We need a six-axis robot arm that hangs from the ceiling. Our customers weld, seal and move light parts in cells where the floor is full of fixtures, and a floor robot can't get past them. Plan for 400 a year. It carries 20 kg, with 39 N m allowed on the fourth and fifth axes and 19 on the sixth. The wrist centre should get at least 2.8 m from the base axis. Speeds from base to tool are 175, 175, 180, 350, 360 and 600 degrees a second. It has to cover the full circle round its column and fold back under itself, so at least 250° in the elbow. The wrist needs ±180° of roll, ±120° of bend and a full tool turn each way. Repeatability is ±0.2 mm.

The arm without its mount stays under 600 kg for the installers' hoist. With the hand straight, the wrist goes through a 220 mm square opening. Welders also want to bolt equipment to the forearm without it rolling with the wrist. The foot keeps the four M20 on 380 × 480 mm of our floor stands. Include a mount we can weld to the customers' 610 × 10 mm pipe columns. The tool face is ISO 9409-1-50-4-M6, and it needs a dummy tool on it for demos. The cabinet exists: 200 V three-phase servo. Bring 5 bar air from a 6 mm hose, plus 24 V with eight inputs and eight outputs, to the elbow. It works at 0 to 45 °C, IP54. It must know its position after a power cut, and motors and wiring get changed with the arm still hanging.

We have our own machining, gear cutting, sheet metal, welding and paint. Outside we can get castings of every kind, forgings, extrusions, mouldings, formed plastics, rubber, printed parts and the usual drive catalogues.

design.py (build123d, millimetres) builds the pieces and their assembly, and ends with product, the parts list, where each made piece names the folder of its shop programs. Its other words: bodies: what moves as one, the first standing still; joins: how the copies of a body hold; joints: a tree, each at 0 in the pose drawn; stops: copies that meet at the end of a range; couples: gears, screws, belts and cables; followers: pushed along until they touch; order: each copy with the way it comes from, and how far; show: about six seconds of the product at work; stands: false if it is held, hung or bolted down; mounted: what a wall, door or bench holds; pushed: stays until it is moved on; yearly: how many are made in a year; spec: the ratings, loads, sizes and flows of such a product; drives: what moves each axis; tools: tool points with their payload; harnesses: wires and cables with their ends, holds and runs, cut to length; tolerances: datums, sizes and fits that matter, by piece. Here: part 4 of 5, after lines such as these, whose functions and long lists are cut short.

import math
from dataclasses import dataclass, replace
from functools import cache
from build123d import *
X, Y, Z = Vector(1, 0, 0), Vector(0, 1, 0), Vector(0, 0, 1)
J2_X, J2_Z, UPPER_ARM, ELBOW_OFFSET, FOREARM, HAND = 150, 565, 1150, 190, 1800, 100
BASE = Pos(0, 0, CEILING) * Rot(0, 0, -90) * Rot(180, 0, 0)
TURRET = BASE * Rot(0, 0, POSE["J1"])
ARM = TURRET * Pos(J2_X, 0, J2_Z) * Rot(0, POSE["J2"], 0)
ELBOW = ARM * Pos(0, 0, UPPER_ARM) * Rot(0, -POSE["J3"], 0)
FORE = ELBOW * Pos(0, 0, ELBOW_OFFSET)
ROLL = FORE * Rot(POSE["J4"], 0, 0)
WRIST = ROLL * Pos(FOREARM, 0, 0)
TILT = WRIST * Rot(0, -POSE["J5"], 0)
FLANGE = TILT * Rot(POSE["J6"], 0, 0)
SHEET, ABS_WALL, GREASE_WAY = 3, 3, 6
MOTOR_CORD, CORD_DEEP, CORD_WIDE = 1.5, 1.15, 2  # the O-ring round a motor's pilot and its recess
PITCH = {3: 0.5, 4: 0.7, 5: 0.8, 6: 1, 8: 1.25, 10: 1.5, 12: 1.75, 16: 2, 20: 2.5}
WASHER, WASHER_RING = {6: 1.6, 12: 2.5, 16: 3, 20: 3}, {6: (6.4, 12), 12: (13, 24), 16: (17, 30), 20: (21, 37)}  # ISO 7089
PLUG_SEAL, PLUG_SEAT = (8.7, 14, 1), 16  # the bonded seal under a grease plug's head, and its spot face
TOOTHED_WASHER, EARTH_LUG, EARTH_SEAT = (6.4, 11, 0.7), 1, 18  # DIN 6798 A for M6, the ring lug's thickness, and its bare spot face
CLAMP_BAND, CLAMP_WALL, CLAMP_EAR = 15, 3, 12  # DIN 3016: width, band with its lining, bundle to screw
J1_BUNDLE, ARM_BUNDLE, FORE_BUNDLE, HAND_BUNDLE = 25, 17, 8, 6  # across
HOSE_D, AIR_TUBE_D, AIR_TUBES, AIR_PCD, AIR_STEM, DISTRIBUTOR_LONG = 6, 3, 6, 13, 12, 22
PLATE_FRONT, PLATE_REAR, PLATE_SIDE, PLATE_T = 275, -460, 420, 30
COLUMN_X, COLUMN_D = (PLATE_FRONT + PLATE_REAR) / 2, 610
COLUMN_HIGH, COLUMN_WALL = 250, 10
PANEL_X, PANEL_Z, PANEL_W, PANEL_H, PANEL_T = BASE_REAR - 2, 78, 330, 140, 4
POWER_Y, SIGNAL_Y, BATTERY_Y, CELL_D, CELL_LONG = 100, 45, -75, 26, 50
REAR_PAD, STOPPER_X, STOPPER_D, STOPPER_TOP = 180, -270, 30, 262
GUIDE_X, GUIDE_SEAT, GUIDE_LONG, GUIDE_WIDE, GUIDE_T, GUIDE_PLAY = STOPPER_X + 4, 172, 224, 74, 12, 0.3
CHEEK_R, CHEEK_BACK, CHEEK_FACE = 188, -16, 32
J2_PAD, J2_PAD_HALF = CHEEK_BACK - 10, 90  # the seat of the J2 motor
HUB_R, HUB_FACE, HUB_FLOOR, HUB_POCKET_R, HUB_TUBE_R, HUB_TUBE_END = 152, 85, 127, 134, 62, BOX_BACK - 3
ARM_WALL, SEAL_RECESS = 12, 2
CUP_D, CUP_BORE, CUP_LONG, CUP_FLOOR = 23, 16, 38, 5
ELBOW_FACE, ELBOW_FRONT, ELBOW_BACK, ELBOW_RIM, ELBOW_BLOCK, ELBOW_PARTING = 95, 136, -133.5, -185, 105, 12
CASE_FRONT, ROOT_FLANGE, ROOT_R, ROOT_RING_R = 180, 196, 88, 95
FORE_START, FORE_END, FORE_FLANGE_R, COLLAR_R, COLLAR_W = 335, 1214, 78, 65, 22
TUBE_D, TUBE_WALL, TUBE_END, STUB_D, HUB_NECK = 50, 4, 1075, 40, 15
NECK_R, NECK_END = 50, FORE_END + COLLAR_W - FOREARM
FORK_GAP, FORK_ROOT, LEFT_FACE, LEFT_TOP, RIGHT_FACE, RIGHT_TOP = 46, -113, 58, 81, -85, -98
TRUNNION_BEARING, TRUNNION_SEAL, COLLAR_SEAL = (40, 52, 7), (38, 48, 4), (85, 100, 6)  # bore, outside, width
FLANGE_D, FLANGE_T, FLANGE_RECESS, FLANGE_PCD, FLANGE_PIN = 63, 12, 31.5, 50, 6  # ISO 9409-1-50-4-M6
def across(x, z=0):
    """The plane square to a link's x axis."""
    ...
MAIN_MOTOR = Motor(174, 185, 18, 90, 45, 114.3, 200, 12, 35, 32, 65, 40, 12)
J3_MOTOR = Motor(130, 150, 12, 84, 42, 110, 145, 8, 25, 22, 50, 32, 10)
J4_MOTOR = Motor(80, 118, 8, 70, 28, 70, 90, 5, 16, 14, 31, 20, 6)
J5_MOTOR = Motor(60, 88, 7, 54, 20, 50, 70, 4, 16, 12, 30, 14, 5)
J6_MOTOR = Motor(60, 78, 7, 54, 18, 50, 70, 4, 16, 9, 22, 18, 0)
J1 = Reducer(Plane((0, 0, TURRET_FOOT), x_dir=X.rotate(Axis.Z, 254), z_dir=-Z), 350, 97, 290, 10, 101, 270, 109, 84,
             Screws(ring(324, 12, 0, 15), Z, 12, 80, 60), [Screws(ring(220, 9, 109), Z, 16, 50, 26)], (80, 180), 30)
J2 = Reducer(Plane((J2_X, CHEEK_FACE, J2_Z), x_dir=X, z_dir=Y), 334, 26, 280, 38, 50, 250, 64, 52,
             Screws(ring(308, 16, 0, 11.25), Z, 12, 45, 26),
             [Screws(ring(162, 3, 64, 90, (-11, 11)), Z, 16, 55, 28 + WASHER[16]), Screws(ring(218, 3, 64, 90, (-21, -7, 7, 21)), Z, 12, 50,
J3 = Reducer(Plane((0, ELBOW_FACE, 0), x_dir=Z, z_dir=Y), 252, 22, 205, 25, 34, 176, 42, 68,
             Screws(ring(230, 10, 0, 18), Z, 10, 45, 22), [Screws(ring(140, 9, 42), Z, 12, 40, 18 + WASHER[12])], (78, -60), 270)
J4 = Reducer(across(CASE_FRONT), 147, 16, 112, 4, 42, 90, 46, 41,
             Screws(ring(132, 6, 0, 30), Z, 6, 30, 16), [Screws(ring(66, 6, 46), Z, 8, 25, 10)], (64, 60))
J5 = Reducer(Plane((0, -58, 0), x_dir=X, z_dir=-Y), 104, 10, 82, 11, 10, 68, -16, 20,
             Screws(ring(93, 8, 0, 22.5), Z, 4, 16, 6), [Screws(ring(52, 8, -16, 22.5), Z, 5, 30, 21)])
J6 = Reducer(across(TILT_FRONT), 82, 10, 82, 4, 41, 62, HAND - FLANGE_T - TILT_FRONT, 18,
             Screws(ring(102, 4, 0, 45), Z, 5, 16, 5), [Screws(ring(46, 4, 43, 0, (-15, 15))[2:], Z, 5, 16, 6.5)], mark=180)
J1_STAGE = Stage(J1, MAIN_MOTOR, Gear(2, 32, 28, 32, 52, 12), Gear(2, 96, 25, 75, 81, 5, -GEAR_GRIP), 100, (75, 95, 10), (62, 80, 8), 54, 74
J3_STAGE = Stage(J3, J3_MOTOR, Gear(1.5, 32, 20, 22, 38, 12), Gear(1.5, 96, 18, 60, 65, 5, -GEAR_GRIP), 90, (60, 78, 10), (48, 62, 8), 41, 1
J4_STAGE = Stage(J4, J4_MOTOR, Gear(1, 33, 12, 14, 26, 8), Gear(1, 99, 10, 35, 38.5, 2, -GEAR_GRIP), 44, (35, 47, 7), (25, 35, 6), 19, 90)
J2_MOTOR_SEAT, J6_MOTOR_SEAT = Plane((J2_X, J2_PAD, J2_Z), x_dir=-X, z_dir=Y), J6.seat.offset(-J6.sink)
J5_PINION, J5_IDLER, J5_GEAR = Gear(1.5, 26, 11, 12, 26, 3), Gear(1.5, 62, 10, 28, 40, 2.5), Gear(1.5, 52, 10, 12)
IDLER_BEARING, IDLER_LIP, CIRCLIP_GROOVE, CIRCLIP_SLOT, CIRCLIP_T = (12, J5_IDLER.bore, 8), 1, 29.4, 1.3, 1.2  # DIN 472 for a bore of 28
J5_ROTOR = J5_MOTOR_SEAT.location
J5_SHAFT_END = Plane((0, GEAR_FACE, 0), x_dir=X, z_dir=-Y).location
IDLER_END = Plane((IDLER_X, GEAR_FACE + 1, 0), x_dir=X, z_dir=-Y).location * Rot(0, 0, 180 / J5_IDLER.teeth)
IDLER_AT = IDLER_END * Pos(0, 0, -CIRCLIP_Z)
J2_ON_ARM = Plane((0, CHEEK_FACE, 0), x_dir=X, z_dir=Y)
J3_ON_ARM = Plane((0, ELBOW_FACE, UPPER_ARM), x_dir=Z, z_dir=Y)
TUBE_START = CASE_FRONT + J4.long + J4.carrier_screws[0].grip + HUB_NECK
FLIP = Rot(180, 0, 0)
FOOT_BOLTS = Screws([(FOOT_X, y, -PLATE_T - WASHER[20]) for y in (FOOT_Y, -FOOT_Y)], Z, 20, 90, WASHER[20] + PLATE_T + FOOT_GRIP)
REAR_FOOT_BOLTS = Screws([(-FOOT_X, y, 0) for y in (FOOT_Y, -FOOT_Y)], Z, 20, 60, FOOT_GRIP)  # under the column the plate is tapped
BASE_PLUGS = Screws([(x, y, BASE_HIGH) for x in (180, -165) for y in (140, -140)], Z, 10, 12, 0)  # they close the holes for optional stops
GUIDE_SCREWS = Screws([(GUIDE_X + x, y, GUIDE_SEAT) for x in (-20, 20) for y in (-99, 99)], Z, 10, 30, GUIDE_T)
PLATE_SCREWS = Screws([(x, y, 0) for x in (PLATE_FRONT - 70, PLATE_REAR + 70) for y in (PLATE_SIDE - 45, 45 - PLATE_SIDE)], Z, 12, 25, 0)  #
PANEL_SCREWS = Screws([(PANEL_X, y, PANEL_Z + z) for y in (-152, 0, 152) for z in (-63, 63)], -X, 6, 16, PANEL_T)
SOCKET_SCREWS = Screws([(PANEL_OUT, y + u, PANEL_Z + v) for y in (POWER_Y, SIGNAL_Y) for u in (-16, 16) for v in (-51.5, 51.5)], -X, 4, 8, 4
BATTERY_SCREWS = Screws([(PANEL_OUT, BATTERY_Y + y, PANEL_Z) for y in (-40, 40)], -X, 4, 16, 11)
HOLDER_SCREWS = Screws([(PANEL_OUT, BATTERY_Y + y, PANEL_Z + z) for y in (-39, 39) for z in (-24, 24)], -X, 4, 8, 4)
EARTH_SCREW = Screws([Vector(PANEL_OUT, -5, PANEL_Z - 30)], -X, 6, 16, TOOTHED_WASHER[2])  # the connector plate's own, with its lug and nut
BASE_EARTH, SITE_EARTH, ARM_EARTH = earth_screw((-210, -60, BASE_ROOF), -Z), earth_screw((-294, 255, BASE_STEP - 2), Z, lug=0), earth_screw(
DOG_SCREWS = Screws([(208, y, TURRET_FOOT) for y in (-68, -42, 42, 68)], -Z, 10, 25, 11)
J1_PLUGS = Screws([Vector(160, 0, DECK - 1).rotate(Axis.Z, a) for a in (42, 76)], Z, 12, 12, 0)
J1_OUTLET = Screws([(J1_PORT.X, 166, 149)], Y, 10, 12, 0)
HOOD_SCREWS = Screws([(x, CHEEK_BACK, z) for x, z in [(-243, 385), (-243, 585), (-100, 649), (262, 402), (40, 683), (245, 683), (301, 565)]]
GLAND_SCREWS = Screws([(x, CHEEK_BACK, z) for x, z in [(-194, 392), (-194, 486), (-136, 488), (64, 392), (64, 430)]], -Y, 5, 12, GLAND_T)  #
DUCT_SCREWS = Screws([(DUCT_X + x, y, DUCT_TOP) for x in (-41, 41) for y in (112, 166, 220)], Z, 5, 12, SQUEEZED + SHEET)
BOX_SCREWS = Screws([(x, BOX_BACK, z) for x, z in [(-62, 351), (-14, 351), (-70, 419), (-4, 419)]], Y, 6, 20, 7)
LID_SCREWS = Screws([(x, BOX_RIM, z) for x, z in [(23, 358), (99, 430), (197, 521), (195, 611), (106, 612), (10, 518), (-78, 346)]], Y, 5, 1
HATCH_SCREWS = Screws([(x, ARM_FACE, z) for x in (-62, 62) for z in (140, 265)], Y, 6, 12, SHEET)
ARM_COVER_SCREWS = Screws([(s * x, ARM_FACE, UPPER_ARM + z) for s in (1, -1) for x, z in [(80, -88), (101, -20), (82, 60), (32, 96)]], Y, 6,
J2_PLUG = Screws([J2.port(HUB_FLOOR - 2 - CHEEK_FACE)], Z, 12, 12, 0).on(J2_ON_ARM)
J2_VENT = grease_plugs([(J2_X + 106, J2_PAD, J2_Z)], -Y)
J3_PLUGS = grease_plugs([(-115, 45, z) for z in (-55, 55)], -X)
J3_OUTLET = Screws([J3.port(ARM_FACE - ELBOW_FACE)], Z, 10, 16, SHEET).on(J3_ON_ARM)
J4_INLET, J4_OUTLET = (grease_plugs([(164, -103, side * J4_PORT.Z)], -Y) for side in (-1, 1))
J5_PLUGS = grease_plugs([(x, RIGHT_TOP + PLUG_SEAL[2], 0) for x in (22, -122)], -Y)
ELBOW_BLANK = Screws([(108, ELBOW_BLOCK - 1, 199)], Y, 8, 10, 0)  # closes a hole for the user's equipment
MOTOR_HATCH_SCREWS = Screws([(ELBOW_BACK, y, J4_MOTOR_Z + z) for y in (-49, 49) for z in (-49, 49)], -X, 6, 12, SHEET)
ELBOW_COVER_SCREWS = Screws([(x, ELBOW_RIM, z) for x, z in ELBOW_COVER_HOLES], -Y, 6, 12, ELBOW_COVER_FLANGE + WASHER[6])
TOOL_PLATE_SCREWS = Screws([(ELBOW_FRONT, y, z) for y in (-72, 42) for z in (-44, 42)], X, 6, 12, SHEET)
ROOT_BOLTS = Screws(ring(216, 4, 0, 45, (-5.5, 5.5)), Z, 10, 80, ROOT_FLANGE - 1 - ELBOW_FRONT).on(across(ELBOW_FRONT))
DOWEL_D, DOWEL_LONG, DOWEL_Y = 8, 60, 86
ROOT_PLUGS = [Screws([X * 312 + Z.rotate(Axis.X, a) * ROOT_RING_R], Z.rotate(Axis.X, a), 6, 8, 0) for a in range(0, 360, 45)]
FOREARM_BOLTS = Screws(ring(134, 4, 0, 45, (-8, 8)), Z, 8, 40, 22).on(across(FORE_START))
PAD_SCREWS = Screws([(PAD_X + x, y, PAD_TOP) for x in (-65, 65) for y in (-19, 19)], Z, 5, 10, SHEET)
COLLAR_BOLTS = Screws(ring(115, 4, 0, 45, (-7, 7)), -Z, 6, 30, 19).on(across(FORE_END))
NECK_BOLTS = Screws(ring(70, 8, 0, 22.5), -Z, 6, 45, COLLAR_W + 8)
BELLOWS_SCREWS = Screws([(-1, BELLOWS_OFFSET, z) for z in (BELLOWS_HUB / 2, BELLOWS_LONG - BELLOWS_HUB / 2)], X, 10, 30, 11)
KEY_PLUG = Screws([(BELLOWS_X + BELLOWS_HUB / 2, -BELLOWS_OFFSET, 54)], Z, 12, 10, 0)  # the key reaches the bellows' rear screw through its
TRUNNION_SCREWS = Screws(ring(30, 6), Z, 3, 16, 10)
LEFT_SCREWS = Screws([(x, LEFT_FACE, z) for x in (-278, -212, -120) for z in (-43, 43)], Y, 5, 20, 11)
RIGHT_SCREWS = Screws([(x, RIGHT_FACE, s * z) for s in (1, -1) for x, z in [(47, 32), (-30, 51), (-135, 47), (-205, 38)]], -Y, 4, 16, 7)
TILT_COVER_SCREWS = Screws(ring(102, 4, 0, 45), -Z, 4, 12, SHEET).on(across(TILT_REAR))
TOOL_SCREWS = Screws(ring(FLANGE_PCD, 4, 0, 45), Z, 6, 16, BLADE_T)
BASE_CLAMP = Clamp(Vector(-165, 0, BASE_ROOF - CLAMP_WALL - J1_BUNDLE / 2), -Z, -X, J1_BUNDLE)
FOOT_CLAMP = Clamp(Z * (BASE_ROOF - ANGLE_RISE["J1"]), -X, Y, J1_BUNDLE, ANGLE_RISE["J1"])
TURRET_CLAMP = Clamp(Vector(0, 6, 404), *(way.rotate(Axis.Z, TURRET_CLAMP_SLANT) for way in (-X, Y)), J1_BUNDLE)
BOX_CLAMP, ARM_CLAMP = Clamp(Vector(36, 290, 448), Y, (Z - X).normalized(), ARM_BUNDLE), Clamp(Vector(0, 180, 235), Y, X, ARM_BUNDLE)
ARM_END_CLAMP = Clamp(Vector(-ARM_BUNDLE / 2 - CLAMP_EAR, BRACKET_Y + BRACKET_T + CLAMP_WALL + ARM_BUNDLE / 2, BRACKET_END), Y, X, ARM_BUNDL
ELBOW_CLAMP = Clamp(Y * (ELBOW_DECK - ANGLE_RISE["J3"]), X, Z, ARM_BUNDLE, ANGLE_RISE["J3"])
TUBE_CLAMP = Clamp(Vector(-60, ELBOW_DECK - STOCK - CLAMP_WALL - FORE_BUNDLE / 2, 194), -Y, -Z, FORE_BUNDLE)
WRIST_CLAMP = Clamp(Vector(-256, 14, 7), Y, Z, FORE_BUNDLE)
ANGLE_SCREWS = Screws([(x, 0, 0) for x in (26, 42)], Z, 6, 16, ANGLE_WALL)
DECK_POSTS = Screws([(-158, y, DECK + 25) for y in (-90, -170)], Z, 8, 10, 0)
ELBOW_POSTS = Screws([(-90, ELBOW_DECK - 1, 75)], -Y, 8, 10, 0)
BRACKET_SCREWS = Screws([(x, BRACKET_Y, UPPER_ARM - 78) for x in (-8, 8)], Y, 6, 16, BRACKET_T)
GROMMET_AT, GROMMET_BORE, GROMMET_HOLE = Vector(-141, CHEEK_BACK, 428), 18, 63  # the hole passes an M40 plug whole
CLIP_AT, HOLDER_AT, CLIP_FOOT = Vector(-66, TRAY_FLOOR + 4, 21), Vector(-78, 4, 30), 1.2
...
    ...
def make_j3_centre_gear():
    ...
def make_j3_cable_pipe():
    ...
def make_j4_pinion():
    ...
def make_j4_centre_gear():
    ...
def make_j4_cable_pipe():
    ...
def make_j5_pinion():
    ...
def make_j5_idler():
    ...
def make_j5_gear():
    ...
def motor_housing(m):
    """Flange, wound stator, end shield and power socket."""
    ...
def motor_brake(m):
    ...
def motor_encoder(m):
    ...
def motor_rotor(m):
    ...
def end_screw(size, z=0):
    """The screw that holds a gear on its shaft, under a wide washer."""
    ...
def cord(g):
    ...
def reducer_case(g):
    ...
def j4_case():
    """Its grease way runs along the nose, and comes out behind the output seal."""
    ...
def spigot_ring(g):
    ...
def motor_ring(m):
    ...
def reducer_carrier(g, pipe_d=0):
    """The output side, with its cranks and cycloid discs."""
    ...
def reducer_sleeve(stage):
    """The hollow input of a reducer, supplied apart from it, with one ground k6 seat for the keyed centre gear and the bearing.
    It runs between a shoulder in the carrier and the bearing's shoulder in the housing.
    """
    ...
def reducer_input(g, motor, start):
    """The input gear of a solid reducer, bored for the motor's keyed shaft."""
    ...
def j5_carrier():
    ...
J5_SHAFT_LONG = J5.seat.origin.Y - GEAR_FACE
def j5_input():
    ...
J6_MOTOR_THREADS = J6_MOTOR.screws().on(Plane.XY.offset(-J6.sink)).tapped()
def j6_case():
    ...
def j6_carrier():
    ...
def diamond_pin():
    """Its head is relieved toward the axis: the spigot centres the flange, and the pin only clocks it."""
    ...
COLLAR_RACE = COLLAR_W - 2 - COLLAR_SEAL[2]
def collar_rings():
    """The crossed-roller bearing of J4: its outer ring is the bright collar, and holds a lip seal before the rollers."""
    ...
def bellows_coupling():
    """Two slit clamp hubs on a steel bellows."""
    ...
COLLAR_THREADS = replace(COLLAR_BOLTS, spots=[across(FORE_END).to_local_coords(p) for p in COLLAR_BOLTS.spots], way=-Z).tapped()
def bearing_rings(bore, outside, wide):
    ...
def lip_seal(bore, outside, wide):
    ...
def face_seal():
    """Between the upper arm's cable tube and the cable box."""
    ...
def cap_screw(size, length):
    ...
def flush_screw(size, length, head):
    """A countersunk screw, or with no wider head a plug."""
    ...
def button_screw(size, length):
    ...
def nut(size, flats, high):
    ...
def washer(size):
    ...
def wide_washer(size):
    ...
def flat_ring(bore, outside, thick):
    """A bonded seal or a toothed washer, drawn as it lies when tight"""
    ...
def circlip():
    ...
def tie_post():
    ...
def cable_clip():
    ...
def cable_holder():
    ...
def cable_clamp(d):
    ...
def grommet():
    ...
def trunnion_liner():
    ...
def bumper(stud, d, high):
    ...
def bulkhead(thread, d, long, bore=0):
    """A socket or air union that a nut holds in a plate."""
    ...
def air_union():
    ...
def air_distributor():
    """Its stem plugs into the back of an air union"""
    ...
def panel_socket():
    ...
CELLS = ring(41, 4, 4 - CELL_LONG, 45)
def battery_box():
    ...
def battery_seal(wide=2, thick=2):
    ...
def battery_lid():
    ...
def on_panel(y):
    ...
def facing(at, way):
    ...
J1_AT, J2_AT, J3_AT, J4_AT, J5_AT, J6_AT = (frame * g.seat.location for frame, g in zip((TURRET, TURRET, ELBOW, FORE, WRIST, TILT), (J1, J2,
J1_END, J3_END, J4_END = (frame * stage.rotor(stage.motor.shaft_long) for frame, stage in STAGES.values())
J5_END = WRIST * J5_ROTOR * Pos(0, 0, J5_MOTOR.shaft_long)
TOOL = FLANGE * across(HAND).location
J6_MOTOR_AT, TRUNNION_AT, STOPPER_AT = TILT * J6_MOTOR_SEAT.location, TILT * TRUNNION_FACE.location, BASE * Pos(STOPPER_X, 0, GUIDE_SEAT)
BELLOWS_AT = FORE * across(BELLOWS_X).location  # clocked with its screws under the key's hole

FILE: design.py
# The clamps by the names of their holds: the piece, its body, that body's frame and the place
CLAMPS = {"base": ("J1 clamp-1", "base", BASE, BASE_CLAMP), "J1 foot": ("J1 clamp-2", "base", BASE, FOOT_CLAMP),
          "J1 top": ("J1 clamp-3", "turret", TURRET, TURRET_CLAMP),
          "box": ("Arm clamp-1", "turret", TURRET, BOX_CLAMP), "shoulder": ("Arm clamp-2", "upper arm", ARM, ARM_CLAMP),
          "arm end": ("Arm clamp-3", "upper arm", ARM, ARM_END_CLAMP), "elbow": ("Arm clamp-4", "forearm", ELBOW, ELBOW_CLAMP),
          "J4 back": ("Forearm clamp-1", "forearm", ELBOW, TUBE_CLAMP), "wrist": ("Forearm clamp-2", "wrist", WRIST, WRIST_CLAMP)}
ANGLES = {place: frame * clamp.bracket.location for place, (*_, frame, clamp) in CLAMPS.items() if clamp.rise}
DISTRIBUTORS = {"air in": BASE * facing(AIR_IN + X * 14, X), "air out": ELBOW * facing(AIR_OUT - X * 14, -X)}

# name: the frame that the screws are given in, and their sets
SCREWS = {
    "Foot bolt": (BASE, FOOT_BOLTS), "Plate screw": (BASE, PLATE_SCREWS), "Panel screw": (BASE, PANEL_SCREWS), "Socket screw": (BASE, SOCKET_SCREWS),
    "Battery screw": (BASE, BATTERY_SCREWS), "Holder screw": (BASE, HOLDER_SCREWS), "Earth screw": (BASE, EARTH_SCREW),
    "Rear foot bolt": (BASE, REAR_FOOT_BOLTS), "Guide screw": (BASE, GUIDE_SCREWS),
    "J1 carrier bolt": (BASE * J1.seat.location, *J1.carrier_screws), "Gland screw": (TURRET, GLAND_SCREWS), "Duct screw": (TURRET, DUCT_SCREWS),
    "J1 case bolt": (J1_AT, J1.case_screws), "J1 motor bolt": (TURRET * J1_STAGE.motor_seat.location, MAIN_MOTOR.screws()), "J1 pinion screw": (J1_END, end_screw(12)),
    "Dog screw": (TURRET, DOG_SCREWS), "J1 grease screw": (TURRET, J1_PLUGS), "Shoulder cover screw": (TURRET, HOOD_SCREWS),
    "Cable box screw": (TURRET, BOX_SCREWS), "Lid screw": (TURRET, LID_SCREWS),
    "J2 case bolt": (J2_AT, J2.case_screws), "J2 motor bolt": (TURRET * J2_MOTOR_SEAT.location, MAIN_MOTOR.screws()),
    "Inner hub bolt": (ARM, HUB_BOLTS[0]), "Outer hub bolt": (ARM, HUB_BOLTS[1]), "J2 grease screw": (ARM, J2_PLUG), "Hatch screw": (ARM, HATCH_SCREWS),
    "Arm cover screw": (ARM, ARM_COVER_SCREWS), "J3 carrier bolt": (ARM, ARM_END_BOLTS), "Bracket screw": (ARM, BRACKET_SCREWS), "Motor hatch screw": (ELBOW, MOTOR_HATCH_SCREWS),
    "J3 case bolt": (J3_AT, J3.case_screws), "J3 motor bolt": (ELBOW * J3_STAGE.motor_seat.location, J3_MOTOR.screws()), "J3 pinion screw": (J3_END, end_screw(10)),
    "Blanking screw": (ELBOW, ELBOW_BLANK), "Elbow cover screw": (ELBOW, ELBOW_COVER_SCREWS), "Socket plate screw": (ELBOW, TOOL_PLATE_SCREWS),
    "J4 case bolt": (J4_AT, J4.case_screws), "J4 motor bolt": (FORE * J4_STAGE.motor_seat.location, J4_MOTOR.screws()), "J4 pinion screw": (J4_END, end_screw(6)),
    "Root bolt": (FORE, ROOT_BOLTS), "Forearm bolt": (FORE, FOREARM_BOLTS), "Pad screw": (FORE, PAD_SCREWS),
    "Collar bolt": (FORE, COLLAR_BOLTS), "J4 carrier bolt": (ROLL * J4.seat.location, *J4.carrier_screws), "Neck bolt": (WRIST * across(NECK_END).location, NECK_BOLTS),
    "J5 case bolt": (J5_AT, J5.case_screws), "J5 motor bolt": (WRIST * J5_ROTOR, J5_MOTOR.screws()), "J5 pinion screw": (J5_END, end_screw(5)),
    "Idler screw": (WRIST * IDLER_END, end_screw(5)), "J5 gear screw": (WRIST * J5_SHAFT_END, end_screw(5)),
    "Cable cover screw": (WRIST, LEFT_SCREWS), "Gear cover screw": (WRIST, RIGHT_SCREWS), "Clip screw": (WRIST, CLIP_SCREW),
    "J5 carrier bolt": (TILT * J5.seat.location, *J5.carrier_screws), "Tilt cover screw": (TILT, TILT_COVER_SCREWS),
    "J6 case bolt": (J6_AT, J6.case_screws), "J6 motor bolt": (J6_MOTOR_AT, J6_MOTOR.screws()), "Flange bolt": (TOOL, FLANGE_SCREWS), "Tool screw": (TOOL, TOOL_SCREWS),
    "J3 outlet screw": (ARM, J3_OUTLET), "Bellows screw": (BELLOWS_AT, BELLOWS_SCREWS), "Trunnion screw": (TRUNNION_AT, TRUNNION_SCREWS), "Saddle screw": (TILT, SADDLE_ON_BODY),
    "Base earth screw": (BASE, BASE_EARTH), "Site earth screw": (BASE, SITE_EARTH), "Arm earth screw": (ARM, ARM_EARTH),
    "J3 bumper screw": (ELBOW, *CUP_SCREWS), "Tray screw": (WRIST, TRAY_SCREW), "Reel screw": (TILT, REEL_SCREWS),
    "Angle screw": (Pos(), *[ANGLE_SCREWS.on(Plane(heel)) for heel in ANGLES.values()]),
    "Clamp screw": (Pos(), *[clamp.screw().on(Plane(frame)) for *_, frame, clamp in CLAMPS.values()])}
COUNTERSUNK = ("Tilt cover screw", "Saddle screw")
STUDS = {"Turret tie post": (TURRET, DECK_POSTS), "Elbow tie post": (ELBOW, ELBOW_POSTS), "J2 bumper": (TURRET, J2_BUMPER, J2_REAR_BUMPER)}
# J1 to J4 have a port on each side of the reducer: grease goes in at the lower one, through the gears, and out at the open one.
# J5 has one at each end of its gear room, and J6 is greased for life
GREASE_PLUGS = {"J2 grease plug": (TURRET, J2_VENT), "J3 grease plug": (ELBOW, J3_PLUGS), "J4 grease plug": (FORE, J4_INLET, J4_OUTLET), "J5 grease plug": (WRIST, J5_PLUGS)}
PLUGS = {"Root plug": (FORE, *ROOT_PLUGS), "Base plug": (BASE, BASE_PLUGS), "J1 outlet plug": (BASE, J1_OUTLET), "Key plug": (FORE, KEY_PLUG)}
THREADED = SCREWS | STUDS | PLUGS | GREASE_PLUGS


def places(name):
    frame, *sets = THREADED[name]
    return [frame * facing(head, screws.way) for screws in sets for head in screws.heads()]


def washers(*names):
    size = THREADED[names[0]][1].size
    return [place * Pos(0, 0, -WASHER[size]) * washer(size) for name in names for place in places(name)]


def plug_seals(name):
    return [place * FLIP * flat_ring(*PLUG_SEAL) for place in places(name)]


def toothed_washers(name, apart=EARTH_LUG):
    """One lies under the screw's head, the other `apart` beyond it."""
    return [places(name)[0] * FLIP * Pos(0, 0, z) * flat_ring(*TOOTHED_WASHER) for z in (0, TOOTHED_WASHER[2] + apart)]


def clamps(name):
    return [frame * clamp.plane.location * cable_clamp(clamp.d) for copy, _, frame, clamp in CLAMPS.values() if copy.startswith(name)]


def screwed(name, flush=0):
    """`flush` is the head's diameter over the thread's, where it lies level with the face."""
    size, length = THREADED[name][1].size, THREADED[name][1].length
    screw = flush_screw(size, length, flush * size) if flush else (button_screw if name in GREASE_PLUGS else cap_screw)(size, length)
    return [place * screw for place in places(name)]


if __name__ == "__main__":
    union_nut, post, dowel = nut(14, 17, 4), tie_post(), turned(sleeve(0, DOWEL_D, 0, DOWEL_LONG))
    collar_inner, collar_outer = collar_rings()
    assembly = Compound(children=[
        BASE * make_base(),  # Base-1
        BASE * make_ceiling_plate(),  # Ceiling plate-1
        BASE * Pos(COLUMN_X, 0, -PLATE_T - COLUMN_HIGH) * make_column(),  # Column-1
        *[BASE * facing(spot, -Z) * nut(20, 30, 18) for spot in FOOT_BOLTS.spots],  # Foot nut
        *[BASE * Pos(spot) * washer(FOOT_BOLTS.size) for spot in FOOT_BOLTS.spots],  # Nut washer
        *washers("Foot bolt", "Rear foot bolt"),  # Foot washer
        STOPPER_AT * make_j1_stopper(),  # J1 stopper-1
        STOPPER_AT * Pos(0, 0, GUIDE_T + 2) * turned(sleeve(STOPPER_D, 46, 0, 40)),  # J1 bumper-1
        BASE * make_stopper_guide(),  # Stopper guide-1
        *[heel * make_clamp_bracket() for heel in ANGLES.values()],  # Clamp bracket
        places("Earth screw")[0] * FLIP * Pos(0, 0, PANEL_T + BASE_EARTH.grip) * nut(6, 10, 5.2),  # Earth nut-1
        *toothed_washers("Earth screw", PANEL_T),  # Earth washer
        *toothed_washers("Base earth screw"),  # Base earth washer
        *toothed_washers("Site earth screw", 0),  # Site earth washer
        *toothed_washers("Arm earth screw"),  # Arm earth washer
        BASE * make_panel_gasket(),  # Panel gasket-1
        BASE * make_connector_plate(),  # Connector plate-1
        on_panel(POWER_Y) * panel_socket(),  # Power socket-1
        on_panel(SIGNAL_Y) * panel_socket(),  # Signal socket-1
        on_panel(BATTERY_Y) * battery_box(),  # Battery box-1
        on_panel(BATTERY_Y) * battery_lid(),  # Battery lid-1
        on_panel(BATTERY_Y) * battery_seal(),  # Battery seal-1
        *[on_panel(BATTERY_Y) * Pos(spot) * turned(sleeve(0, CELL_D, 0, CELL_LONG)) for spot in CELLS],  # Cell
        BASE * facing(AIR_IN, -X) * air_union(),  # Air union-1
        BASE * facing(AIR_IN + X * PANEL_T, X) * union_nut,  # Union nut-1
        TURRET * make_turret(),  # Turret-1
        TURRET * make_j1_dog(),  # J1 dog-1
        TURRET * make_gland_gasket(),  # Gland gasket-1
        TURRET * make_gland_plate(),  # Gland plate-1
        TURRET * facing(GROMMET_AT, -Y) * grommet(),  # Grommet-1
        TURRET * make_duct_gasket(),  # Duct gasket-1
        TURRET * make_duct_cover(),  # Duct cover-1
        TURRET * make_shoulder_cover(),  # Shoulder cover-1
        TURRET * make_cable_box(),  # Cable box-1
        TURRET * make_lid_gasket(),  # Lid gasket-1
        TURRET * make_cable_box_lid(),  # Cable box lid-1
        J1_AT * reducer_case(J1),  # J1 reducer case-1
        BASE * J1.seat.location * reducer_carrier(J1, J1_STAGE.seal[0]),  # J1 reducer carrier-1
        J1_AT * reducer_sleeve(J1_STAGE),  # J1 reducer input-1
        J1_AT * spigot_ring(J1),  # J1 O-ring-1
        BASE * J1.seat.location * Pos(0, 0, J1.long) * make_j1_cable_pipe(),  # J1 cable pipe-1
        TURRET * J1_STAGE.inside(J1_STAGE.gear_depth) * FLIP * make_j1_centre_gear(),  # J1 centre gear-1
        TURRET * J1_STAGE.inside(J1_STAGE.bearing_depth) * bearing_rings(*J1_STAGE.bearing)[0],  # J1 bearing inner ring-1
        TURRET * J1_STAGE.inside(J1_STAGE.bearing_depth) * bearing_rings(*J1_STAGE.bearing)[1],  # J1 bearing outer ring-1
        TURRET * J1_STAGE.inside(J1_STAGE.seal_depth) * lip_seal(*J1_STAGE.seal),  # J1 lip seal-1
        TURRET * J1_STAGE.motor_seat.location * motor_housing(MAIN_MOTOR),  # J1 motor-1
        TURRET * J1_STAGE.motor_seat.location * motor_ring(MAIN_MOTOR),  # J1 motor O-ring-1
        TURRET * J1_STAGE.motor_seat.location * motor_brake(MAIN_MOTOR),  # J1 brake-1
        TURRET * J1_STAGE.motor_seat.location * motor_encoder(MAIN_MOTOR),  # J1 encoder-1
        TURRET * J1_STAGE.rotor() * motor_rotor(MAIN_MOTOR),  # J1 rotor-1
        J1_END * FLIP * make_j1_pinion(),  # J1 pinion-1
        J1_END * wide_washer(J1_STAGE.motor.end_screw),  # J1 pinion washer-1
        J2_AT * reducer_case(J2),  # J2 reducer case-1
        ARM * J2_ON_ARM.location * reducer_carrier(J2),  # J2 reducer carrier-1
        J2_AT * Rot(0, 0, 180) * reducer_input(J2, MAIN_MOTOR, J2_PAD - CHEEK_FACE + MAIN_MOTOR.shaft_long - MAIN_MOTOR.seat_long),  # J2 reducer input-1
        J2_AT * spigot_ring(J2),  # J2 O-ring-1
        TURRET * J2_MOTOR_SEAT.location * motor_housing(MAIN_MOTOR),  # J2 motor-1
        TURRET * J2_MOTOR_SEAT.location * motor_ring(MAIN_MOTOR),  # J2 motor O-ring-1
        TURRET * J2_MOTOR_SEAT.location * motor_brake(MAIN_MOTOR),  # J2 brake-1
        TURRET * J2_MOTOR_SEAT.location * motor_encoder(MAIN_MOTOR),  # J2 encoder-1
        TURRET * J2_MOTOR_SEAT.location * motor_rotor(MAIN_MOTOR),  # J2 rotor-1
        *[place * bumper(J2_BUMPER, 49, 15) for place in places("J2 bumper")],  # J2 bumper
        ARM * make_upper_arm(),  # Upper arm-1
        ARM * facing(Y * (HUB_TUBE_END - SEAL_RECESS), Y) * face_seal(),  # J2 face seal-1
        ARM * make_hatch_gasket(),  # Hatch gasket-1
        ARM * make_arm_cover_gasket(),  # Arm cover gasket-1
        ARM * make_harness_bracket(),  # Harness bracket-1
        ARM * make_arm_hatch(),  # Arm hatch-1
        ARM * make_arm_cover(),  # Arm cover-1
        ELBOW * make_elbow_housing(),  # Elbow housing-1
        ELBOW * make_elbow_cover(),  # Elbow cover-1
        ELBOW * make_socket_plate(),  # Socket plate-1
        ELBOW * facing(TOOL_SOCKET, X) * bulkhead(22, 30, 42),  # Tool socket-1
        ELBOW * facing(TOOL_SOCKET - X * SHEET, -X) * nut(22, 27, 5),  # Socket nut-1
        ELBOW * facing(AIR_OUT, X) * air_union(),  # Air union-2
        ELBOW * facing(AIR_OUT - X * SHEET, -X) * union_nut,  # Union nut-2
        *[place * air_distributor() for place in DISTRIBUTORS.values()],  # Air distributor
        *[place * Pos(0, 0, -CUP_FLOOR) * make_j3_bumper() for place in places("J3 bumper screw")],  # J3 bumper
        ELBOW * make_elbow_gasket(),  # Elbow gasket-1
        ELBOW * make_socket_gasket(),  # Socket gasket-1
        ELBOW * make_motor_hatch_gasket(),  # Motor hatch gasket-1
        ELBOW * make_motor_hatch(),  # Motor hatch-1
        J3_AT * reducer_case(J3),  # J3 reducer case-1
        ARM * J3_ON_ARM.location * reducer_carrier(J3, J3_STAGE.seal[0]),  # J3 reducer carrier-1
        J3_AT * reducer_sleeve(J3_STAGE),  # J3 reducer input-1
        J3_AT * spigot_ring(J3),  # J3 O-ring-1
        ARM * J3_ON_ARM.location * Pos(0, 0, J3.long) * make_j3_cable_pipe(),  # J3 cable pipe-1
        ELBOW * J3_STAGE.inside(J3_STAGE.gear_depth) * FLIP * make_j3_centre_gear(),  # J3 centre gear-1
        ELBOW * J3_STAGE.inside(J3_STAGE.bearing_depth) * bearing_rings(*J3_STAGE.bearing)[0],  # J3 bearing inner ring-1
        ELBOW * J3_STAGE.inside(J3_STAGE.bearing_depth) * bearing_rings(*J3_STAGE.bearing)[1],  # J3 bearing outer ring-1
        ELBOW * J3_STAGE.inside(J3_STAGE.seal_depth) * lip_seal(*J3_STAGE.seal),  # J3 lip seal-1
        ELBOW * J3_STAGE.motor_seat.location * motor_housing(J3_MOTOR),  # J3 motor-1
        ELBOW * J3_STAGE.motor_seat.location * motor_ring(J3_MOTOR),  # J3 motor O-ring-1
        ELBOW * J3_STAGE.motor_seat.location * motor_brake(J3_MOTOR),  # J3 brake-1
        ELBOW * J3_STAGE.motor_seat.location * motor_encoder(J3_MOTOR),  # J3 encoder-1
        ELBOW * J3_STAGE.rotor() * motor_rotor(J3_MOTOR),  # J3 rotor-1
        J3_END * FLIP * make_j3_pinion(),  # J3 pinion-1
        J3_END * wide_washer(J3_STAGE.motor.end_screw),  # J3 pinion washer-1
        FORE * make_j4_gear_case(),  # J4 gear case-1
        *[FORE * facing(((ELBOW_FRONT + CASE_FRONT - DOWEL_LONG) / 2, y, 0), X) * dowel for y in (DOWEL_Y, -DOWEL_Y)],  # Dowel
        FORE * make_forearm_root(),  # Forearm root-1
        FORE * make_forearm(),  # Forearm-1
        FORE * make_pad_cover(),  # Pad cover-1
        J4_AT * j4_case(),  # J4 reducer case-1
        ROLL * J4.seat.location * reducer_carrier(J4, J4_STAGE.seal[0]),  # J4 reducer carrier-1
        J4_AT * reducer_sleeve(J4_STAGE),  # J4 reducer input-1
        J4_AT * spigot_ring(J4),  # J4 O-ring-1
        ROLL * J4.seat.location * Pos(0, 0, J4.long) * make_j4_cable_pipe(),  # J4 cable pipe-1
        FORE * J4_STAGE.inside(J4_STAGE.gear_depth) * FLIP * make_j4_centre_gear(),  # J4 centre gear-1
        FORE * J4_STAGE.inside(J4_STAGE.bearing_depth) * bearing_rings(*J4_STAGE.bearing)[0],  # J4 bearing inner ring-1
        FORE * J4_STAGE.inside(J4_STAGE.bearing_depth) * bearing_rings(*J4_STAGE.bearing)[1],  # J4 bearing outer ring-1
        FORE * J4_STAGE.inside(J4_STAGE.seal_depth) * lip_seal(*J4_STAGE.seal),  # J4 lip seal-1
        FORE * J4_STAGE.motor_seat.location * motor_housing(J4_MOTOR),  # J4 motor-1
        FORE * J4_STAGE.motor_seat.location * motor_ring(J4_MOTOR),  # J4 motor O-ring-1
        FORE * J4_STAGE.motor_seat.location * motor_brake(J4_MOTOR),  # J4 brake-1
        FORE * J4_STAGE.motor_seat.location * motor_encoder(J4_MOTOR),  # J4 encoder-1
        FORE * J4_STAGE.rotor() * motor_rotor(J4_MOTOR),  # J4 rotor-1
        J4_END * FLIP * make_j4_pinion(),  # J4 pinion-1
        J4_END * wide_washer(J4_STAGE.motor.end_screw),  # J4 pinion washer-1
        ROLL * across(TUBE_START).location * make_drive_hub(),  # Drive hub-1
        ROLL * across(TUBE_START).location * make_drive_tube(),  # Drive tube-1
        ROLL * across(TUBE_END).location * make_drive_stub(),  # Drive stub-1
        BELLOWS_AT * bellows_coupling(),  # Bellows coupling-1
        ROLL * across(FORE_END).location * make_coupling(),  # Coupling-1
        ROLL * across(FORE_END).location * collar_inner,  # Collar bearing inner ring-1
        FORE * across(FORE_END).location * collar_outer,  # Collar bearing outer ring-1
        FORE * across(FORE_END + COLLAR_RACE).location * lip_seal(*COLLAR_SEAL),  # Collar lip seal-1
        WRIST * make_wrist_housing(),  # Wrist housing-1
        WRIST * make_cable_cover_gasket(),  # Cable cover gasket-1
        WRIST * make_wrist_cable_cover(),  # Wrist cable cover-1
        WRIST * make_gear_cover_gasket(),  # Gear cover gasket-1
        WRIST * make_wrist_gear_cover(),  # Wrist gear cover-1
        WRIST * J5_ROTOR * motor_housing(J5_MOTOR),  # J5 motor-1
        WRIST * J5_ROTOR * motor_ring(J5_MOTOR),  # J5 motor O-ring-1
        WRIST * J5_ROTOR * motor_brake(J5_MOTOR),  # J5 brake-1
        WRIST * J5_ROTOR * motor_encoder(J5_MOTOR),  # J5 encoder-1
        WRIST * J5_ROTOR * motor_rotor(J5_MOTOR),  # J5 rotor-1
        J5_END * FLIP * make_j5_pinion(),  # J5 pinion-1
        J5_END * wide_washer(5),  # J5 pinion washer-1
        WRIST * IDLER_END * make_idler_pin(),  # Idler pin-1
        WRIST * IDLER_AT * make_j5_idler(),  # J5 idler-1
        WRIST * IDLER_AT * circlip(),  # Idler circlip-1
        WRIST * IDLER_END * FLIP * bearing_rings(*IDLER_BEARING)[0],  # Idler bearing inner ring-1
        WRIST * IDLER_END * FLIP * bearing_rings(*IDLER_BEARING)[1],  # Idler bearing outer ring-1
        WRIST * IDLER_END * wide_washer(5),  # Idler washer-1
        WRIST * J5_SHAFT_END * FLIP * make_j5_gear(),  # J5 gear-1
        WRIST * J5_SHAFT_END * wide_washer(5),  # J5 gear washer-1
        J5_AT * reducer_case(J5),  # J5 reducer case-1
        TILT * J5.seat.location * j5_carrier(),  # J5 reducer carrier-1
        J5_AT * j5_input(),  # J5 reducer input-1
        J5_AT * spigot_ring(J5),  # J5 O-ring-1
        WRIST * facing(Y * LEFT_FACE, -Y) * bearing_rings(*TRUNNION_BEARING)[0],  # Trunnion bearing inner ring-1
        WRIST * facing(Y * LEFT_FACE, -Y) * bearing_rings(*TRUNNION_BEARING)[1],  # Trunnion bearing outer ring-1
        WRIST * facing(Y * (FORK_GAP + TRUNNION_SEAL[2]), -Y) * lip_seal(*TRUNNION_SEAL),  # Trunnion lip seal-1
        TRUNNION_AT * make_trunnion(),  # Trunnion-1
        TRUNNION_AT * trunnion_liner(),  # Trunnion liner-1
        TILT * make_cable_reel(),  # Cable reel-1
        WRIST * make_cable_tray(),  # Cable tray-1
        TILT * make_tilt_body(),  # Tilt body-1
        TILT * make_tilt_gasket(),  # Tilt gasket-1
        TILT * make_tilt_cover(),  # Tilt cover-1
        J6_MOTOR_AT * motor_housing(J6_MOTOR),  # J6 motor-1

        J6_MOTOR_AT * motor_brake(J6_MOTOR),  # J6 brake-1
        J6_MOTOR_AT * motor_encoder(J6_MOTOR),  # J6 encoder-1
        J6_MOTOR_AT * motor_rotor(J6_MOTOR),  # J6 rotor-1
        J6_AT * j6_case(),  # J6 reducer case-1
        FLANGE * J6.seat.location * j6_carrier(),  # J6 reducer carrier-1
        J6_AT * reducer_input(J6, J6_MOTOR, J6_MOTOR.shaft_long - J6_MOTOR.seat_long - J6.sink),  # J6 reducer input-1
        J6_AT * spigot_ring(J6),  # J6 O-ring-1
        J6_AT * Pos(J6_DOWEL.spots[0]) * Pos(0, 0, -5) * turned(sleeve(0, J6_DOWEL.d, 0, 10)),  # J6 dowel-1
        TOOL * Pos(FLANGE_PCD / 2, 0, -FLANGE_T) * diamond_pin(),  # Flange dowel-1
        TOOL * make_tool_flange(),  # Tool flange-1
        FLANGE * Pos(HAND, 0, 0) * make_display_blade(),  # Display blade-1
        *[place * post for place in places("Turret tie post")],  # Turret tie post
        *[place * post for place in places("Elbow tie post")],  # Elbow tie post
        *clamps("J1 clamp"),  # J1 clamp
        *clamps("Arm clamp"),  # Arm clamp
        *clamps("Forearm clamp"),  # Forearm clamp
        WRIST * Pos(CLIP_AT) * cable_clip(),  # Cable clip-1
        TILT * Pos(HOLDER_AT) * cable_holder(),  # Cable holder-1
        *screwed("Clip screw"),  # Clip screw
        *screwed("Tray screw"),  # Tray screw
        *screwed("Reel screw"),  # Reel screw
        *screwed("Saddle screw", flush=2.24),  # Saddle screw
        *screwed("Clamp screw"),  # Clamp screw
        *screwed("Angle screw"),  # Angle screw
        *screwed("Foot bolt"),  # Foot bolt
        *screwed("Rear foot bolt"),  # Rear foot bolt
        *screwed("Base plug", flush=1),  # Base plug
        *screwed("Guide screw"),  # Guide screw
        *screwed("Plate screw"),  # Plate screw
        *screwed("Panel screw"),  # Panel screw
        *screwed("Socket screw"),  # Socket screw
        *screwed("Battery screw"),  # Battery screw
        *screwed("Holder screw"),  # Holder screw
        *screwed("Earth screw"),  # Earth screw
        *screwed("Base earth screw"),  # Base earth screw
        *screwed("Site earth screw"),  # Site earth screw
        *screwed("Arm earth screw"),  # Arm earth screw
        *screwed("J1 carrier bolt"),  # J1 carrier bolt
        *screwed("J1 case bolt"),  # J1 case bolt
        *screwed("J1 motor bolt"),  # J1 motor bolt
        *screwed("J1 pinion screw"),  # J1 pinion screw
        *screwed("Dog screw"),  # Dog screw
        *screwed("J1 grease screw"),  # J1 grease screw
        *screwed("J1 outlet plug", flush=1),  # J1 outlet plug
        *screwed("Gland screw"),  # Gland screw
        *screwed("Duct screw"),  # Duct screw
        *washers("Shoulder cover screw"),  # Shoulder cover washer
        *screwed("Shoulder cover screw"),  # Shoulder cover screw
        *screwed("Cable box screw"),  # Cable box screw
        *screwed("Lid screw"),  # Lid screw
        *screwed("J2 case bolt"),  # J2 case bolt
        *screwed("J2 motor bolt"),  # J2 motor bolt
        *washers("Inner hub bolt"),  # Inner hub washer
        *washers("Outer hub bolt"),  # Outer hub washer
        *screwed("Inner hub bolt"),  # Inner hub bolt
        *screwed("Outer hub bolt"),  # Outer hub bolt
        *screwed("J2 grease screw"),  # J2 grease screw
        *screwed("Hatch screw"),  # Hatch screw
        *screwed("Arm cover screw"),  # Arm cover screw
        *screwed("J3 outlet screw"),  # J3 outlet screw
        *washers("J3 carrier bolt"),  # J3 carrier washer
        *screwed("J3 carrier bolt"),  # J3 carrier bolt
        *screwed("J3 case bolt"),  # J3 case bolt
        *screwed("J3 motor bolt"),  # J3 motor bolt
        *screwed("J3 pinion screw"),  # J3 pinion screw
        *screwed("J3 bumper screw"),  # J3 bumper screw
        *screwed("Blanking screw"),  # Blanking screw
        *screwed("Bracket screw"),  # Bracket screw
        *screwed("Motor hatch screw"),  # Motor hatch screw
        *screwed("J2 grease plug"),  # J2 grease plug
        *plug_seals("J2 grease plug"),  # J2 plug washer
        *screwed("J3 grease plug"),  # J3 grease plug
        *plug_seals("J3 grease plug"),  # J3 plug washer
        *screwed("J4 grease plug"),  # J4 grease plug
        *plug_seals("J4 grease plug"),  # J4 plug washer
        *screwed("J5 grease plug"),  # J5 grease plug
        *plug_seals("J5 grease plug"),  # J5 plug washer
        *washers("Elbow cover screw"),  # Elbow cover washer
        *screwed("Elbow cover screw"),  # Elbow cover screw
        *screwed("Socket plate screw"),  # Socket plate screw
        *screwed("J4 case bolt"),  # J4 case bolt
        *screwed("J4 motor bolt"),  # J4 motor bolt
        *screwed("J4 pinion screw"),  # J4 pinion screw
        *screwed("Root bolt"),  # Root bolt
        *screwed("Root plug", flush=1),  # Root plug
        *screwed("Forearm bolt"),  # Forearm bolt
        *screwed("Pad screw"),  # Pad screw
        *screwed("Collar bolt"),  # Collar bolt
        *screwed("J4 carrier bolt"),  # J4 carrier bolt
        *screwed("Neck bolt"),  # Neck bolt
        *screwed("Bellows screw"),  # Bellows screw
        *screwed("Key plug", flush=1),  # Key plug
        *screwed("Trunnion screw"),  # Trunnion screw
        *screwed("J5 case bolt"),  # J5 case bolt
        *screwed("J5 motor bolt"),  # J5 motor bolt
        *screwed("J5 pinion screw"),  # J5 pinion screw
        *screwed("Idler screw"),  # Idler screw
        *screwed("J5 gear screw"),  # J5 gear screw
        *screwed("Cable cover screw"),  # Cable cover screw
        *screwed("Gear cover screw"),  # Gear cover screw
        *screwed("J5 carrier bolt"),  # J5 carrier bolt
        *screwed("Tilt cover screw", flush=2.24),  # Tilt cover screw
        *screwed("J6 case bolt"),  # J6 case bolt
        *screwed("J6 motor bolt"),  # J6 motor bolt
        *screwed("Flange bolt"),  # Flange bolt
        *screwed("Tool screw"),  # Tool screw
    ])


# ======== The product

def point(frame, *p):
    return [round(v, 3) for v in (frame * Pos(*p)).position]


def heading(frame, way):
    return [round(v, 6) for v in (frame * Pos(way)).position - frame.position]


# Washers of 300 HV keep the heads of class 12.9 out of the aluminium arm; the covers' spread the load on ABS
WASHERS = {"Inner hub washer": "Inner hub bolt", "Outer hub washer": "Outer hub bolt", "J3 carrier washer": "J3 carrier bolt",
           "Shoulder cover washer": "Shoulder cover screw", "Elbow cover washer": "Elbow cover screw"}
PLUG_WASHERS = {plug.replace("grease plug", "plug washer"): plug for plug in GREASE_PLUGS}
# The earth screws go in dry, on faces that are masked from the paint
EARTH_WASHERS = {f"{name} washer": f"{name} screw" for name in ("Earth", "Base earth", "Site earth", "Arm earth")}


def copies(*names):
    """All copies of these pieces; a name that ends in its number stands for itself."""
    counts = {"Foot nut": 2, "Nut washer": 2, "Foot washer": 4, "Cell": 4, "Dowel": 2, "J3 bumper": 2}
    counts |= {name: sum(len(s.spots) for s in sets[1:]) for name, sets in THREADED.items()}
    counts |= {name: counts[screw] for name, screw in (WASHERS | PLUG_WASHERS).items()} | dict.fromkeys(EARTH_WASHERS, 2)
    return [copy for name in names for copy in ([name] if name.rpartition("-")[2].isdigit() else [f"{name}-{k + 1}" for k in range(counts.get(name, 1))])]


def made(material, finish, *names):
    return {name: {"folder": name.lower().replace(" ", "_"), "material": material, "finish": finish} for name in names}


def bought(what, finish, grams, *tapped, material="steel", threads=()):
    female = [{"male": False, "d": h.d, "pitch": PITCH[h.d], "from": list(Vector(p)), "to": list(Vector(p) - h.way * h.depth)} for h in tapped for p in h.spots]
    return {"bought": what, "finish": finish, "material": material, "grams": grams, "threads": [*female, *threads]}


def thread(male, d, pitch, end):
    return [{"male": male, "d": d, "pitch": pitch, "from": [0, 0, 0], "to": [0, 0, end]}]


def motor_unit(axis, m, rating, brake, grams):
    """The rating is rated power, lasting torque at standstill and top speed. The shaft has its own lip seal."""
    what = f"AC servo motor 200 V {rating}, with absolute encoder and spring-applied brake {brake} N m"
    tapped = [end_screw(m.end_screw, m.shaft_long).tapped()] if m.end_screw else []
    return {f"{axis} motor": bought(what, "black paint", 0.68 * grams), f"{axis} rotor": bought(what, "steel", 0.25 * grams, *tapped),
            f"{axis} brake": bought(what, "zinc steel", 0.05 * grams), f"{axis} encoder": bought(what, "#b3201b plastic", 0.02 * grams, material="PBT-GF30")}


def reducer_unit(axis, g, what, grams, case=(), shaft=()):
    """Catalogue gear sets, sealed at the output. The supplier makes the cases to the robot's sizes."""
    carrier = [] if g is J5 else [screws.tapped() for screws in g.carrier_screws]
    return {f"{axis} reducer case": bought(what, BLACK, 0.42 * grams, *case), f"{axis} reducer carrier": bought(what, BLACK, 0.56 * grams, *carrier),
            f"{axis} reducer input": bought(what, "steel", 0.02 * grams, *shaft),
            f"{axis} O-ring": bought(f"O-ring NBR {g.spigot - 1.6 * cord(g):.0f} x {cord(g)}", "black rubber", 5, material="rubber NBR")}


def bearing_unit(name, what, grams, *tapped):
    return {f"{name} bearing inner ring": bought(what, "steel", 0.4 * grams), f"{name} bearing outer ring": bought(what, "chrome", 0.6 * grams, *tapped)}


YELLOW, GREY, WHITE, BLACK = "#f2cf05 paint", "#858083 paint", "#e8e6e8 paint", "blackened steel"
THROUGH_ABS = ("Battery screw", "Holder screw", "Shoulder cover screw", "Elbow cover screw")  # liquid thread lock would crack the plastic
FOAM_RINGS = {"Panel gasket": "Base", "Hatch gasket": "Upper arm", "Arm cover gasket": "Upper arm", "Elbow gasket": "Elbow housing", "Socket gasket": "Elbow housing",
              "Motor hatch gasket": "Elbow housing", "Cable cover gasket": "Wrist cable cover", "Tilt gasket": "Tilt body", "Gland gasket": "Turret"}
PIECES = {
    **made("ductile iron", GREY, "Base"),
    **made("mild steel S235", WHITE, "Ceiling plate", "Column"),
    **made("mild steel S235", GREY, "Connector plate"),
    **made("ductile iron", YELLOW, "Turret", "J1 dog"),
    **made("aluminium A356", YELLOW, "Cable box", "Cable box lid", "Upper arm", "Elbow housing", "J4 gear case", "Forearm root", "Forearm",
           "Wrist housing", "Wrist cable cover", "Wrist gear cover", "Tilt body"),
    **made("rubber NBR", "black rubber", "Lid gasket", "Duct gasket", "Gear cover gasket"),
    **made("foam", "black rubber", *FOAM_RINGS),
    **made("mild steel S235", "zinc steel", "Harness bracket", "Clamp bracket", "Stopper guide", "Gland plate"),
    **made("aluminium 6063-T6", "black anodised aluminium", "J3 bumper"),
    **made("PA12", "white plastic", "Cable reel", "Cable tray"),
    **made("ABS", "#f2cf05 plastic", "Shoulder cover", "Elbow cover"),
    **made("aluminium 5052-H32", YELLOW, "Arm hatch", "Arm cover", "Socket plate", "Motor hatch", "Pad cover", "Tilt cover", "Duct cover"),
    **made("aluminium 5052-H32", "aluminium", "Display blade"),
    **made("alloy steel 42CrMo4", "steel", "J1 pinion", "J1 centre gear", "J3 pinion", "J3 centre gear", "J4 pinion", "J4 centre gear", "J5 pinion", "J5 idler", "J5 gear"),
    **made("structural steel S355", "steel", "Drive hub", "Drive tube", "Drive stub"),
    **made("steel C45", "steel", "J1 cable pipe", "J3 cable pipe", "J4 cable pipe"),
    **made("stainless steel 303", "steel", "Trunnion"),
    **made("steel C45", BLACK, "Coupling", "Idler pin", "Tool flange", "J1 stopper"),
    **motor_unit("J1", MAIN_MOTOR, "4.5 kW 30 N m 3500 rpm", 35, 28000), **motor_unit("J2", MAIN_MOTOR, "4.5 kW 30 N m 3500 rpm", 35, 28000),
    **motor_unit("J3", J3_MOTOR, "2.5 kW 12 N m 4000 rpm", 12, 13000), **motor_unit("J4", J4_MOTOR, "750 W 2.4 N m 5000 rpm", 2.5, 3400),
    **motor_unit("J5", J5_MOTOR, "400 W 1 N m 6000 rpm", 1.3, 1400), **motor_unit("J6", J6_MOTOR, "350 W 0.8 N m 6000 rpm", 1.3, 1200),
    **reducer_unit("J1", J1, "hollow cycloidal reducer, RV-200C gear set in a case of 350, 34.86:1, 1960 N m, with main bearings", 55600),
    **reducer_unit("J2", J2, "cycloidal reducer, RV-320E gear set in a case of 334, 118.5:1, 3136 N m, with main bearings", 44300),
    **reducer_unit("J3", J3, "hollow cycloidal reducer, RV-120C gear set in a case of 252, 36.75:1, 1176 N m, with main bearings", 17500),
    **reducer_unit("J4", J4, "hollow cycloidal reducer, RV-10C gear set in a case of 147, 27:1, 98 N m, with main bearings", 4200),
    **reducer_unit("J5", J5, "flat cycloidal reducer, 37:1, 78 N m, with crossed-roller bearing", 1150, shaft=[end_screw(5, J5_SHAFT_LONG).tapped()]),
    **reducer_unit("J6", J6, "sealed cycloidal reducer, 41:1, 50 N m, with crossed-roller bearing", 1500, case=[J6_MOTOR_THREADS]),
    **bearing_unit("J1", "ball bearing 6815 C3, 75 x 95 x 10", 150), **bearing_unit("J3", "ball bearing 6812 C3, 60 x 78 x 10", 105),
    **bearing_unit("J4", "ball bearing 6807 C3, 35 x 47 x 7", 30), **bearing_unit("Trunnion", "sealed ball bearing 6808 C3, 40 x 52 x 7", 34),
    **bearing_unit("Idler", "ball bearing 6001 C3, 12 x 28 x 8", 22),
    **bearing_unit("Collar", "sealed crossed-roller bearing with mounting holes, 50 x 130 x 22", 1600, COLLAR_THREADS),  # its supplier makes it to drawing
    **{f"{name} lip seal": bought("shaft lip seal NBR {} x {} x {}".format(*sizes), "black rubber", grams, material="rubber NBR")
       for name, sizes, grams in (("J1", J1_STAGE.seal, 20), ("J3", J3_STAGE.seal, 20), ("J4", J4_STAGE.seal, 20), ("Collar", COLLAR_SEAL, 22), ("Trunnion", TRUNNION_SEAL, 5))},
    **{f"{name} washer": bought(f"wide washer ISO 7093 M{size}", BLACK, round(size ** 3 / 80, 1))
       for name, size in (("J1 pinion", 12), ("J3 pinion", 10), ("J4 pinion", 6), ("J5 pinion", 5), ("Idler", 5), ("J5 gear", 5))},
    **{name: {"bought": f"ISO4762 M{sets[1].size}x{sets[1].length} with {'nylon patch' if name in THROUGH_ABS else 'thread lock'}", "finish": BLACK}
       for name, sets in SCREWS.items() if name not in (*COUNTERSUNK, *EARTH_WASHERS.values())},
    **{name: {"bought": f"ISO4762 M{SCREWS[name][1].size}x{SCREWS[name][1].length}", "finish": "zinc steel"} for name in EARTH_WASHERS.values()},
    **dict.fromkeys(EARTH_WASHERS, bought("toothed lock washer DIN 6798 A M6", "zinc steel", 0.4)),
    **{name: {"bought": f"ISO7380 M{sets[1].size}x{sets[1].length}", "finish": BLACK} for name, sets in GREASE_PLUGS.items()},
    **dict.fromkeys(PLUG_WASHERS, bought("bonded seal washer, steel with NBR lip, {} x {} x {}".format(*PLUG_SEAL), "zinc steel", 0.6)),
    **{name: {"bought": f"ISO10642 M{SCREWS[name][1].size}x{SCREWS[name][1].length} with thread lock", "finish": "zinc steel"} for name in COUNTERSUNK},
    **{name: {"bought": f"ISO4026 M{sets[1].size}x{sets[1].length} with thread lock", "finish": BLACK} for name, sets in PLUGS.items()},
    **{f"{axis} motor O-ring": bought(f"O-ring NBR {m.pilot:.0f} x {MOTOR_CORD}", "black rubber", 1, material="rubber NBR")
       for axis, m in (("J1", MAIN_MOTOR), ("J2", MAIN_MOTOR), ("J3", J3_MOTOR), ("J4", J4_MOTOR), ("J5", J5_MOTOR))},
    **{name: bought("hexagon spacer M8 x 45", "zinc steel", 50, threads=thread(True, 8, PITCH[8], -DECK_POSTS.length)) for name in STUDS if "post" in name},
    "Cable clip": bought(f"nylon P-clip {HAND_BUNDLE}", "black plastic", 0.5, material="PA6"),
    **{name: {"bought": f"ISO7089 M{SCREWS[screw][1].size}", "finish": BLACK} for name, screw in WASHERS.items()},
    **{copy.partition("-")[0]: bought(f"rubber-lined cable clamp DIN 3016, {clamp.d} x {CLAMP_BAND}", "zinc steel", 6 + clamp.d) for copy, *_, clamp in CLAMPS.values()},
    "Grommet": bought(f"slit sealing grommet {GROMMET_BORE} for a hole of {GROMMET_HOLE}", "black rubber", 40, material="rubber NBR"),
    "Trunnion liner": bought("flanged plain bush 16 x 18 x 23", "white plastic", 2, material="acetal (POM)"),
    "Cable holder": bought(f"heat-stabilised nylon cable clip {HAND_BUNDLE} with M4 brass insert", "black plastic", 2, SADDLE_SCREW.tapped(), material="PA6"),
    "Dowel": {"bought": f"ISO2338 {DOWEL_D}x{DOWEL_LONG}"}, "J6 dowel": {"bought": f"ISO2338 {J6_DOWEL.d}x10"}, "Flange dowel": bought(f"diamond locating pin {FLANGE_PIN} x 12", "steel", 2.4),
    "J2 face seal": bought("axial lip seal NBR 100 x 116", "black rubber", 10, material="rubber NBR"),  # its supplier makes it to drawing
    "Foot nut": {"bought": "ISO4032 M20", "finish": BLACK},  # class 12, for bolts of class 12.9
    **dict.fromkeys(("Foot washer", "Nut washer"), {"bought": "ISO7089 M20", "finish": BLACK}),  # 300 HV
    "Earth nut": {"bought": "ISO4032 M6"},
    "J2 bumper": bought("rubber bumper 49 x 15 with M10 stud", "black rubber", 70, material="rubber NBR", threads=thread(True, 10, PITCH[10], -J2_BUMPER.length)),
    "Idler circlip": bought(f"circlip DIN 472 {J5_IDLER.bore} x {CIRCLIP_T}", BLACK, 1.8, material="spring steel") | {"flexible": True},
    "J1 bumper": bought("rubber buffer sleeve 30 x 46 x 40", "black rubber", 48, material="rubber NBR"),
    "Bellows coupling": bought("backlash-free metal bellows coupling with clamp hubs, 400 N m, 82 x 75, bores 40", "aluminium", 700, BELLOWS_SCREWS.tapped(), material="aluminium"),
    "Power socket": bought("modular heavy-duty bulkhead socket 16 B with flange seal, 42 contacts 250 V: 12 of 40 A and 30 of 10 A", "aluminium", 300, material="aluminium"),
    "Signal socket": bought("modular heavy-duty bulkhead socket 16 B with flange seal, 72 contacts 250 V 10 A", "aluminium", 280, material="aluminium"),
    "Battery box": bought("sealed panel battery holder for 4 C cells, 6 V, with resettable fuse 0.5 A", "black plastic", 90, material="ABS"),
    "Battery lid": bought("lid of the battery holder, with its contact straps", "black plastic", 35, material="ABS"),
    "Battery seal": bought("sealing ring of the battery holder's lid", "black rubber", 1, material="rubber NBR"),
    "Cell": bought("alkaline C cell LR14 1.5 V", "zinc steel", 68),
    "Air union": bought("push-in bulkhead union for 6 mm hose", "chrome", 30, material="brass", threads=thread(True, 14, 1, -14)),
    "Air distributor": bought(f"push-in distributor, stem {HOSE_D} mm to {AIR_TUBES} tubes of {AIR_TUBE_D} mm", "black plastic", 9, material="PBT-GF30"),
    "Union nut": bought("thin nut M14 x 1", "chrome", 4, material="brass", threads=thread(False, 14, 1, 4)),
    "Tool socket": bought("round bulkhead socket, 24 contacts, with cap", "aluminium", 70, material="aluminium", threads=thread(True, 22, 1, -14)),
    "Socket nut": bought("thin nut M22 x 1", "chrome", 10, material="brass", threads=thread(False, 22, 1, 5))}


def housed(axis):
    parts = ["reducer case", "O-ring", "case bolt", "motor", "brake", "encoder", "motor bolt", "motor O-ring", "bearing outer ring", "lip seal", "grease plug", "plug washer"]
    return [f"{axis} {part}" for part in parts if f"{axis} {part}" in PIECES]


def clamped(body):
    """The cable clamps of a body, with their screws."""
    return [name for k, (copy, on, *_) in enumerate(CLAMPS.values(), 1) if on == body for name in (copy, f"Clamp screw-{k}")]


BODIES = {
    "base": copies("Base"),
    "J1 stopper": copies("J1 stopper", "J1 bumper"),
    "turret": copies("Turret", "J1 dog", "Dog screw", "Shoulder cover", "Shoulder cover washer", "Shoulder cover screw", "Lid gasket", "Cable box",
                     "Cable box screw", "Cable box lid", "Lid screw", "J1 grease screw", "J2 bumper", "Turret tie post", *housed("J1"), *housed("J2"),
                     "Gland gasket", "Gland plate", "Gland screw", "Grommet", "Duct gasket", "Duct cover", "Duct screw", *clamped("turret")),
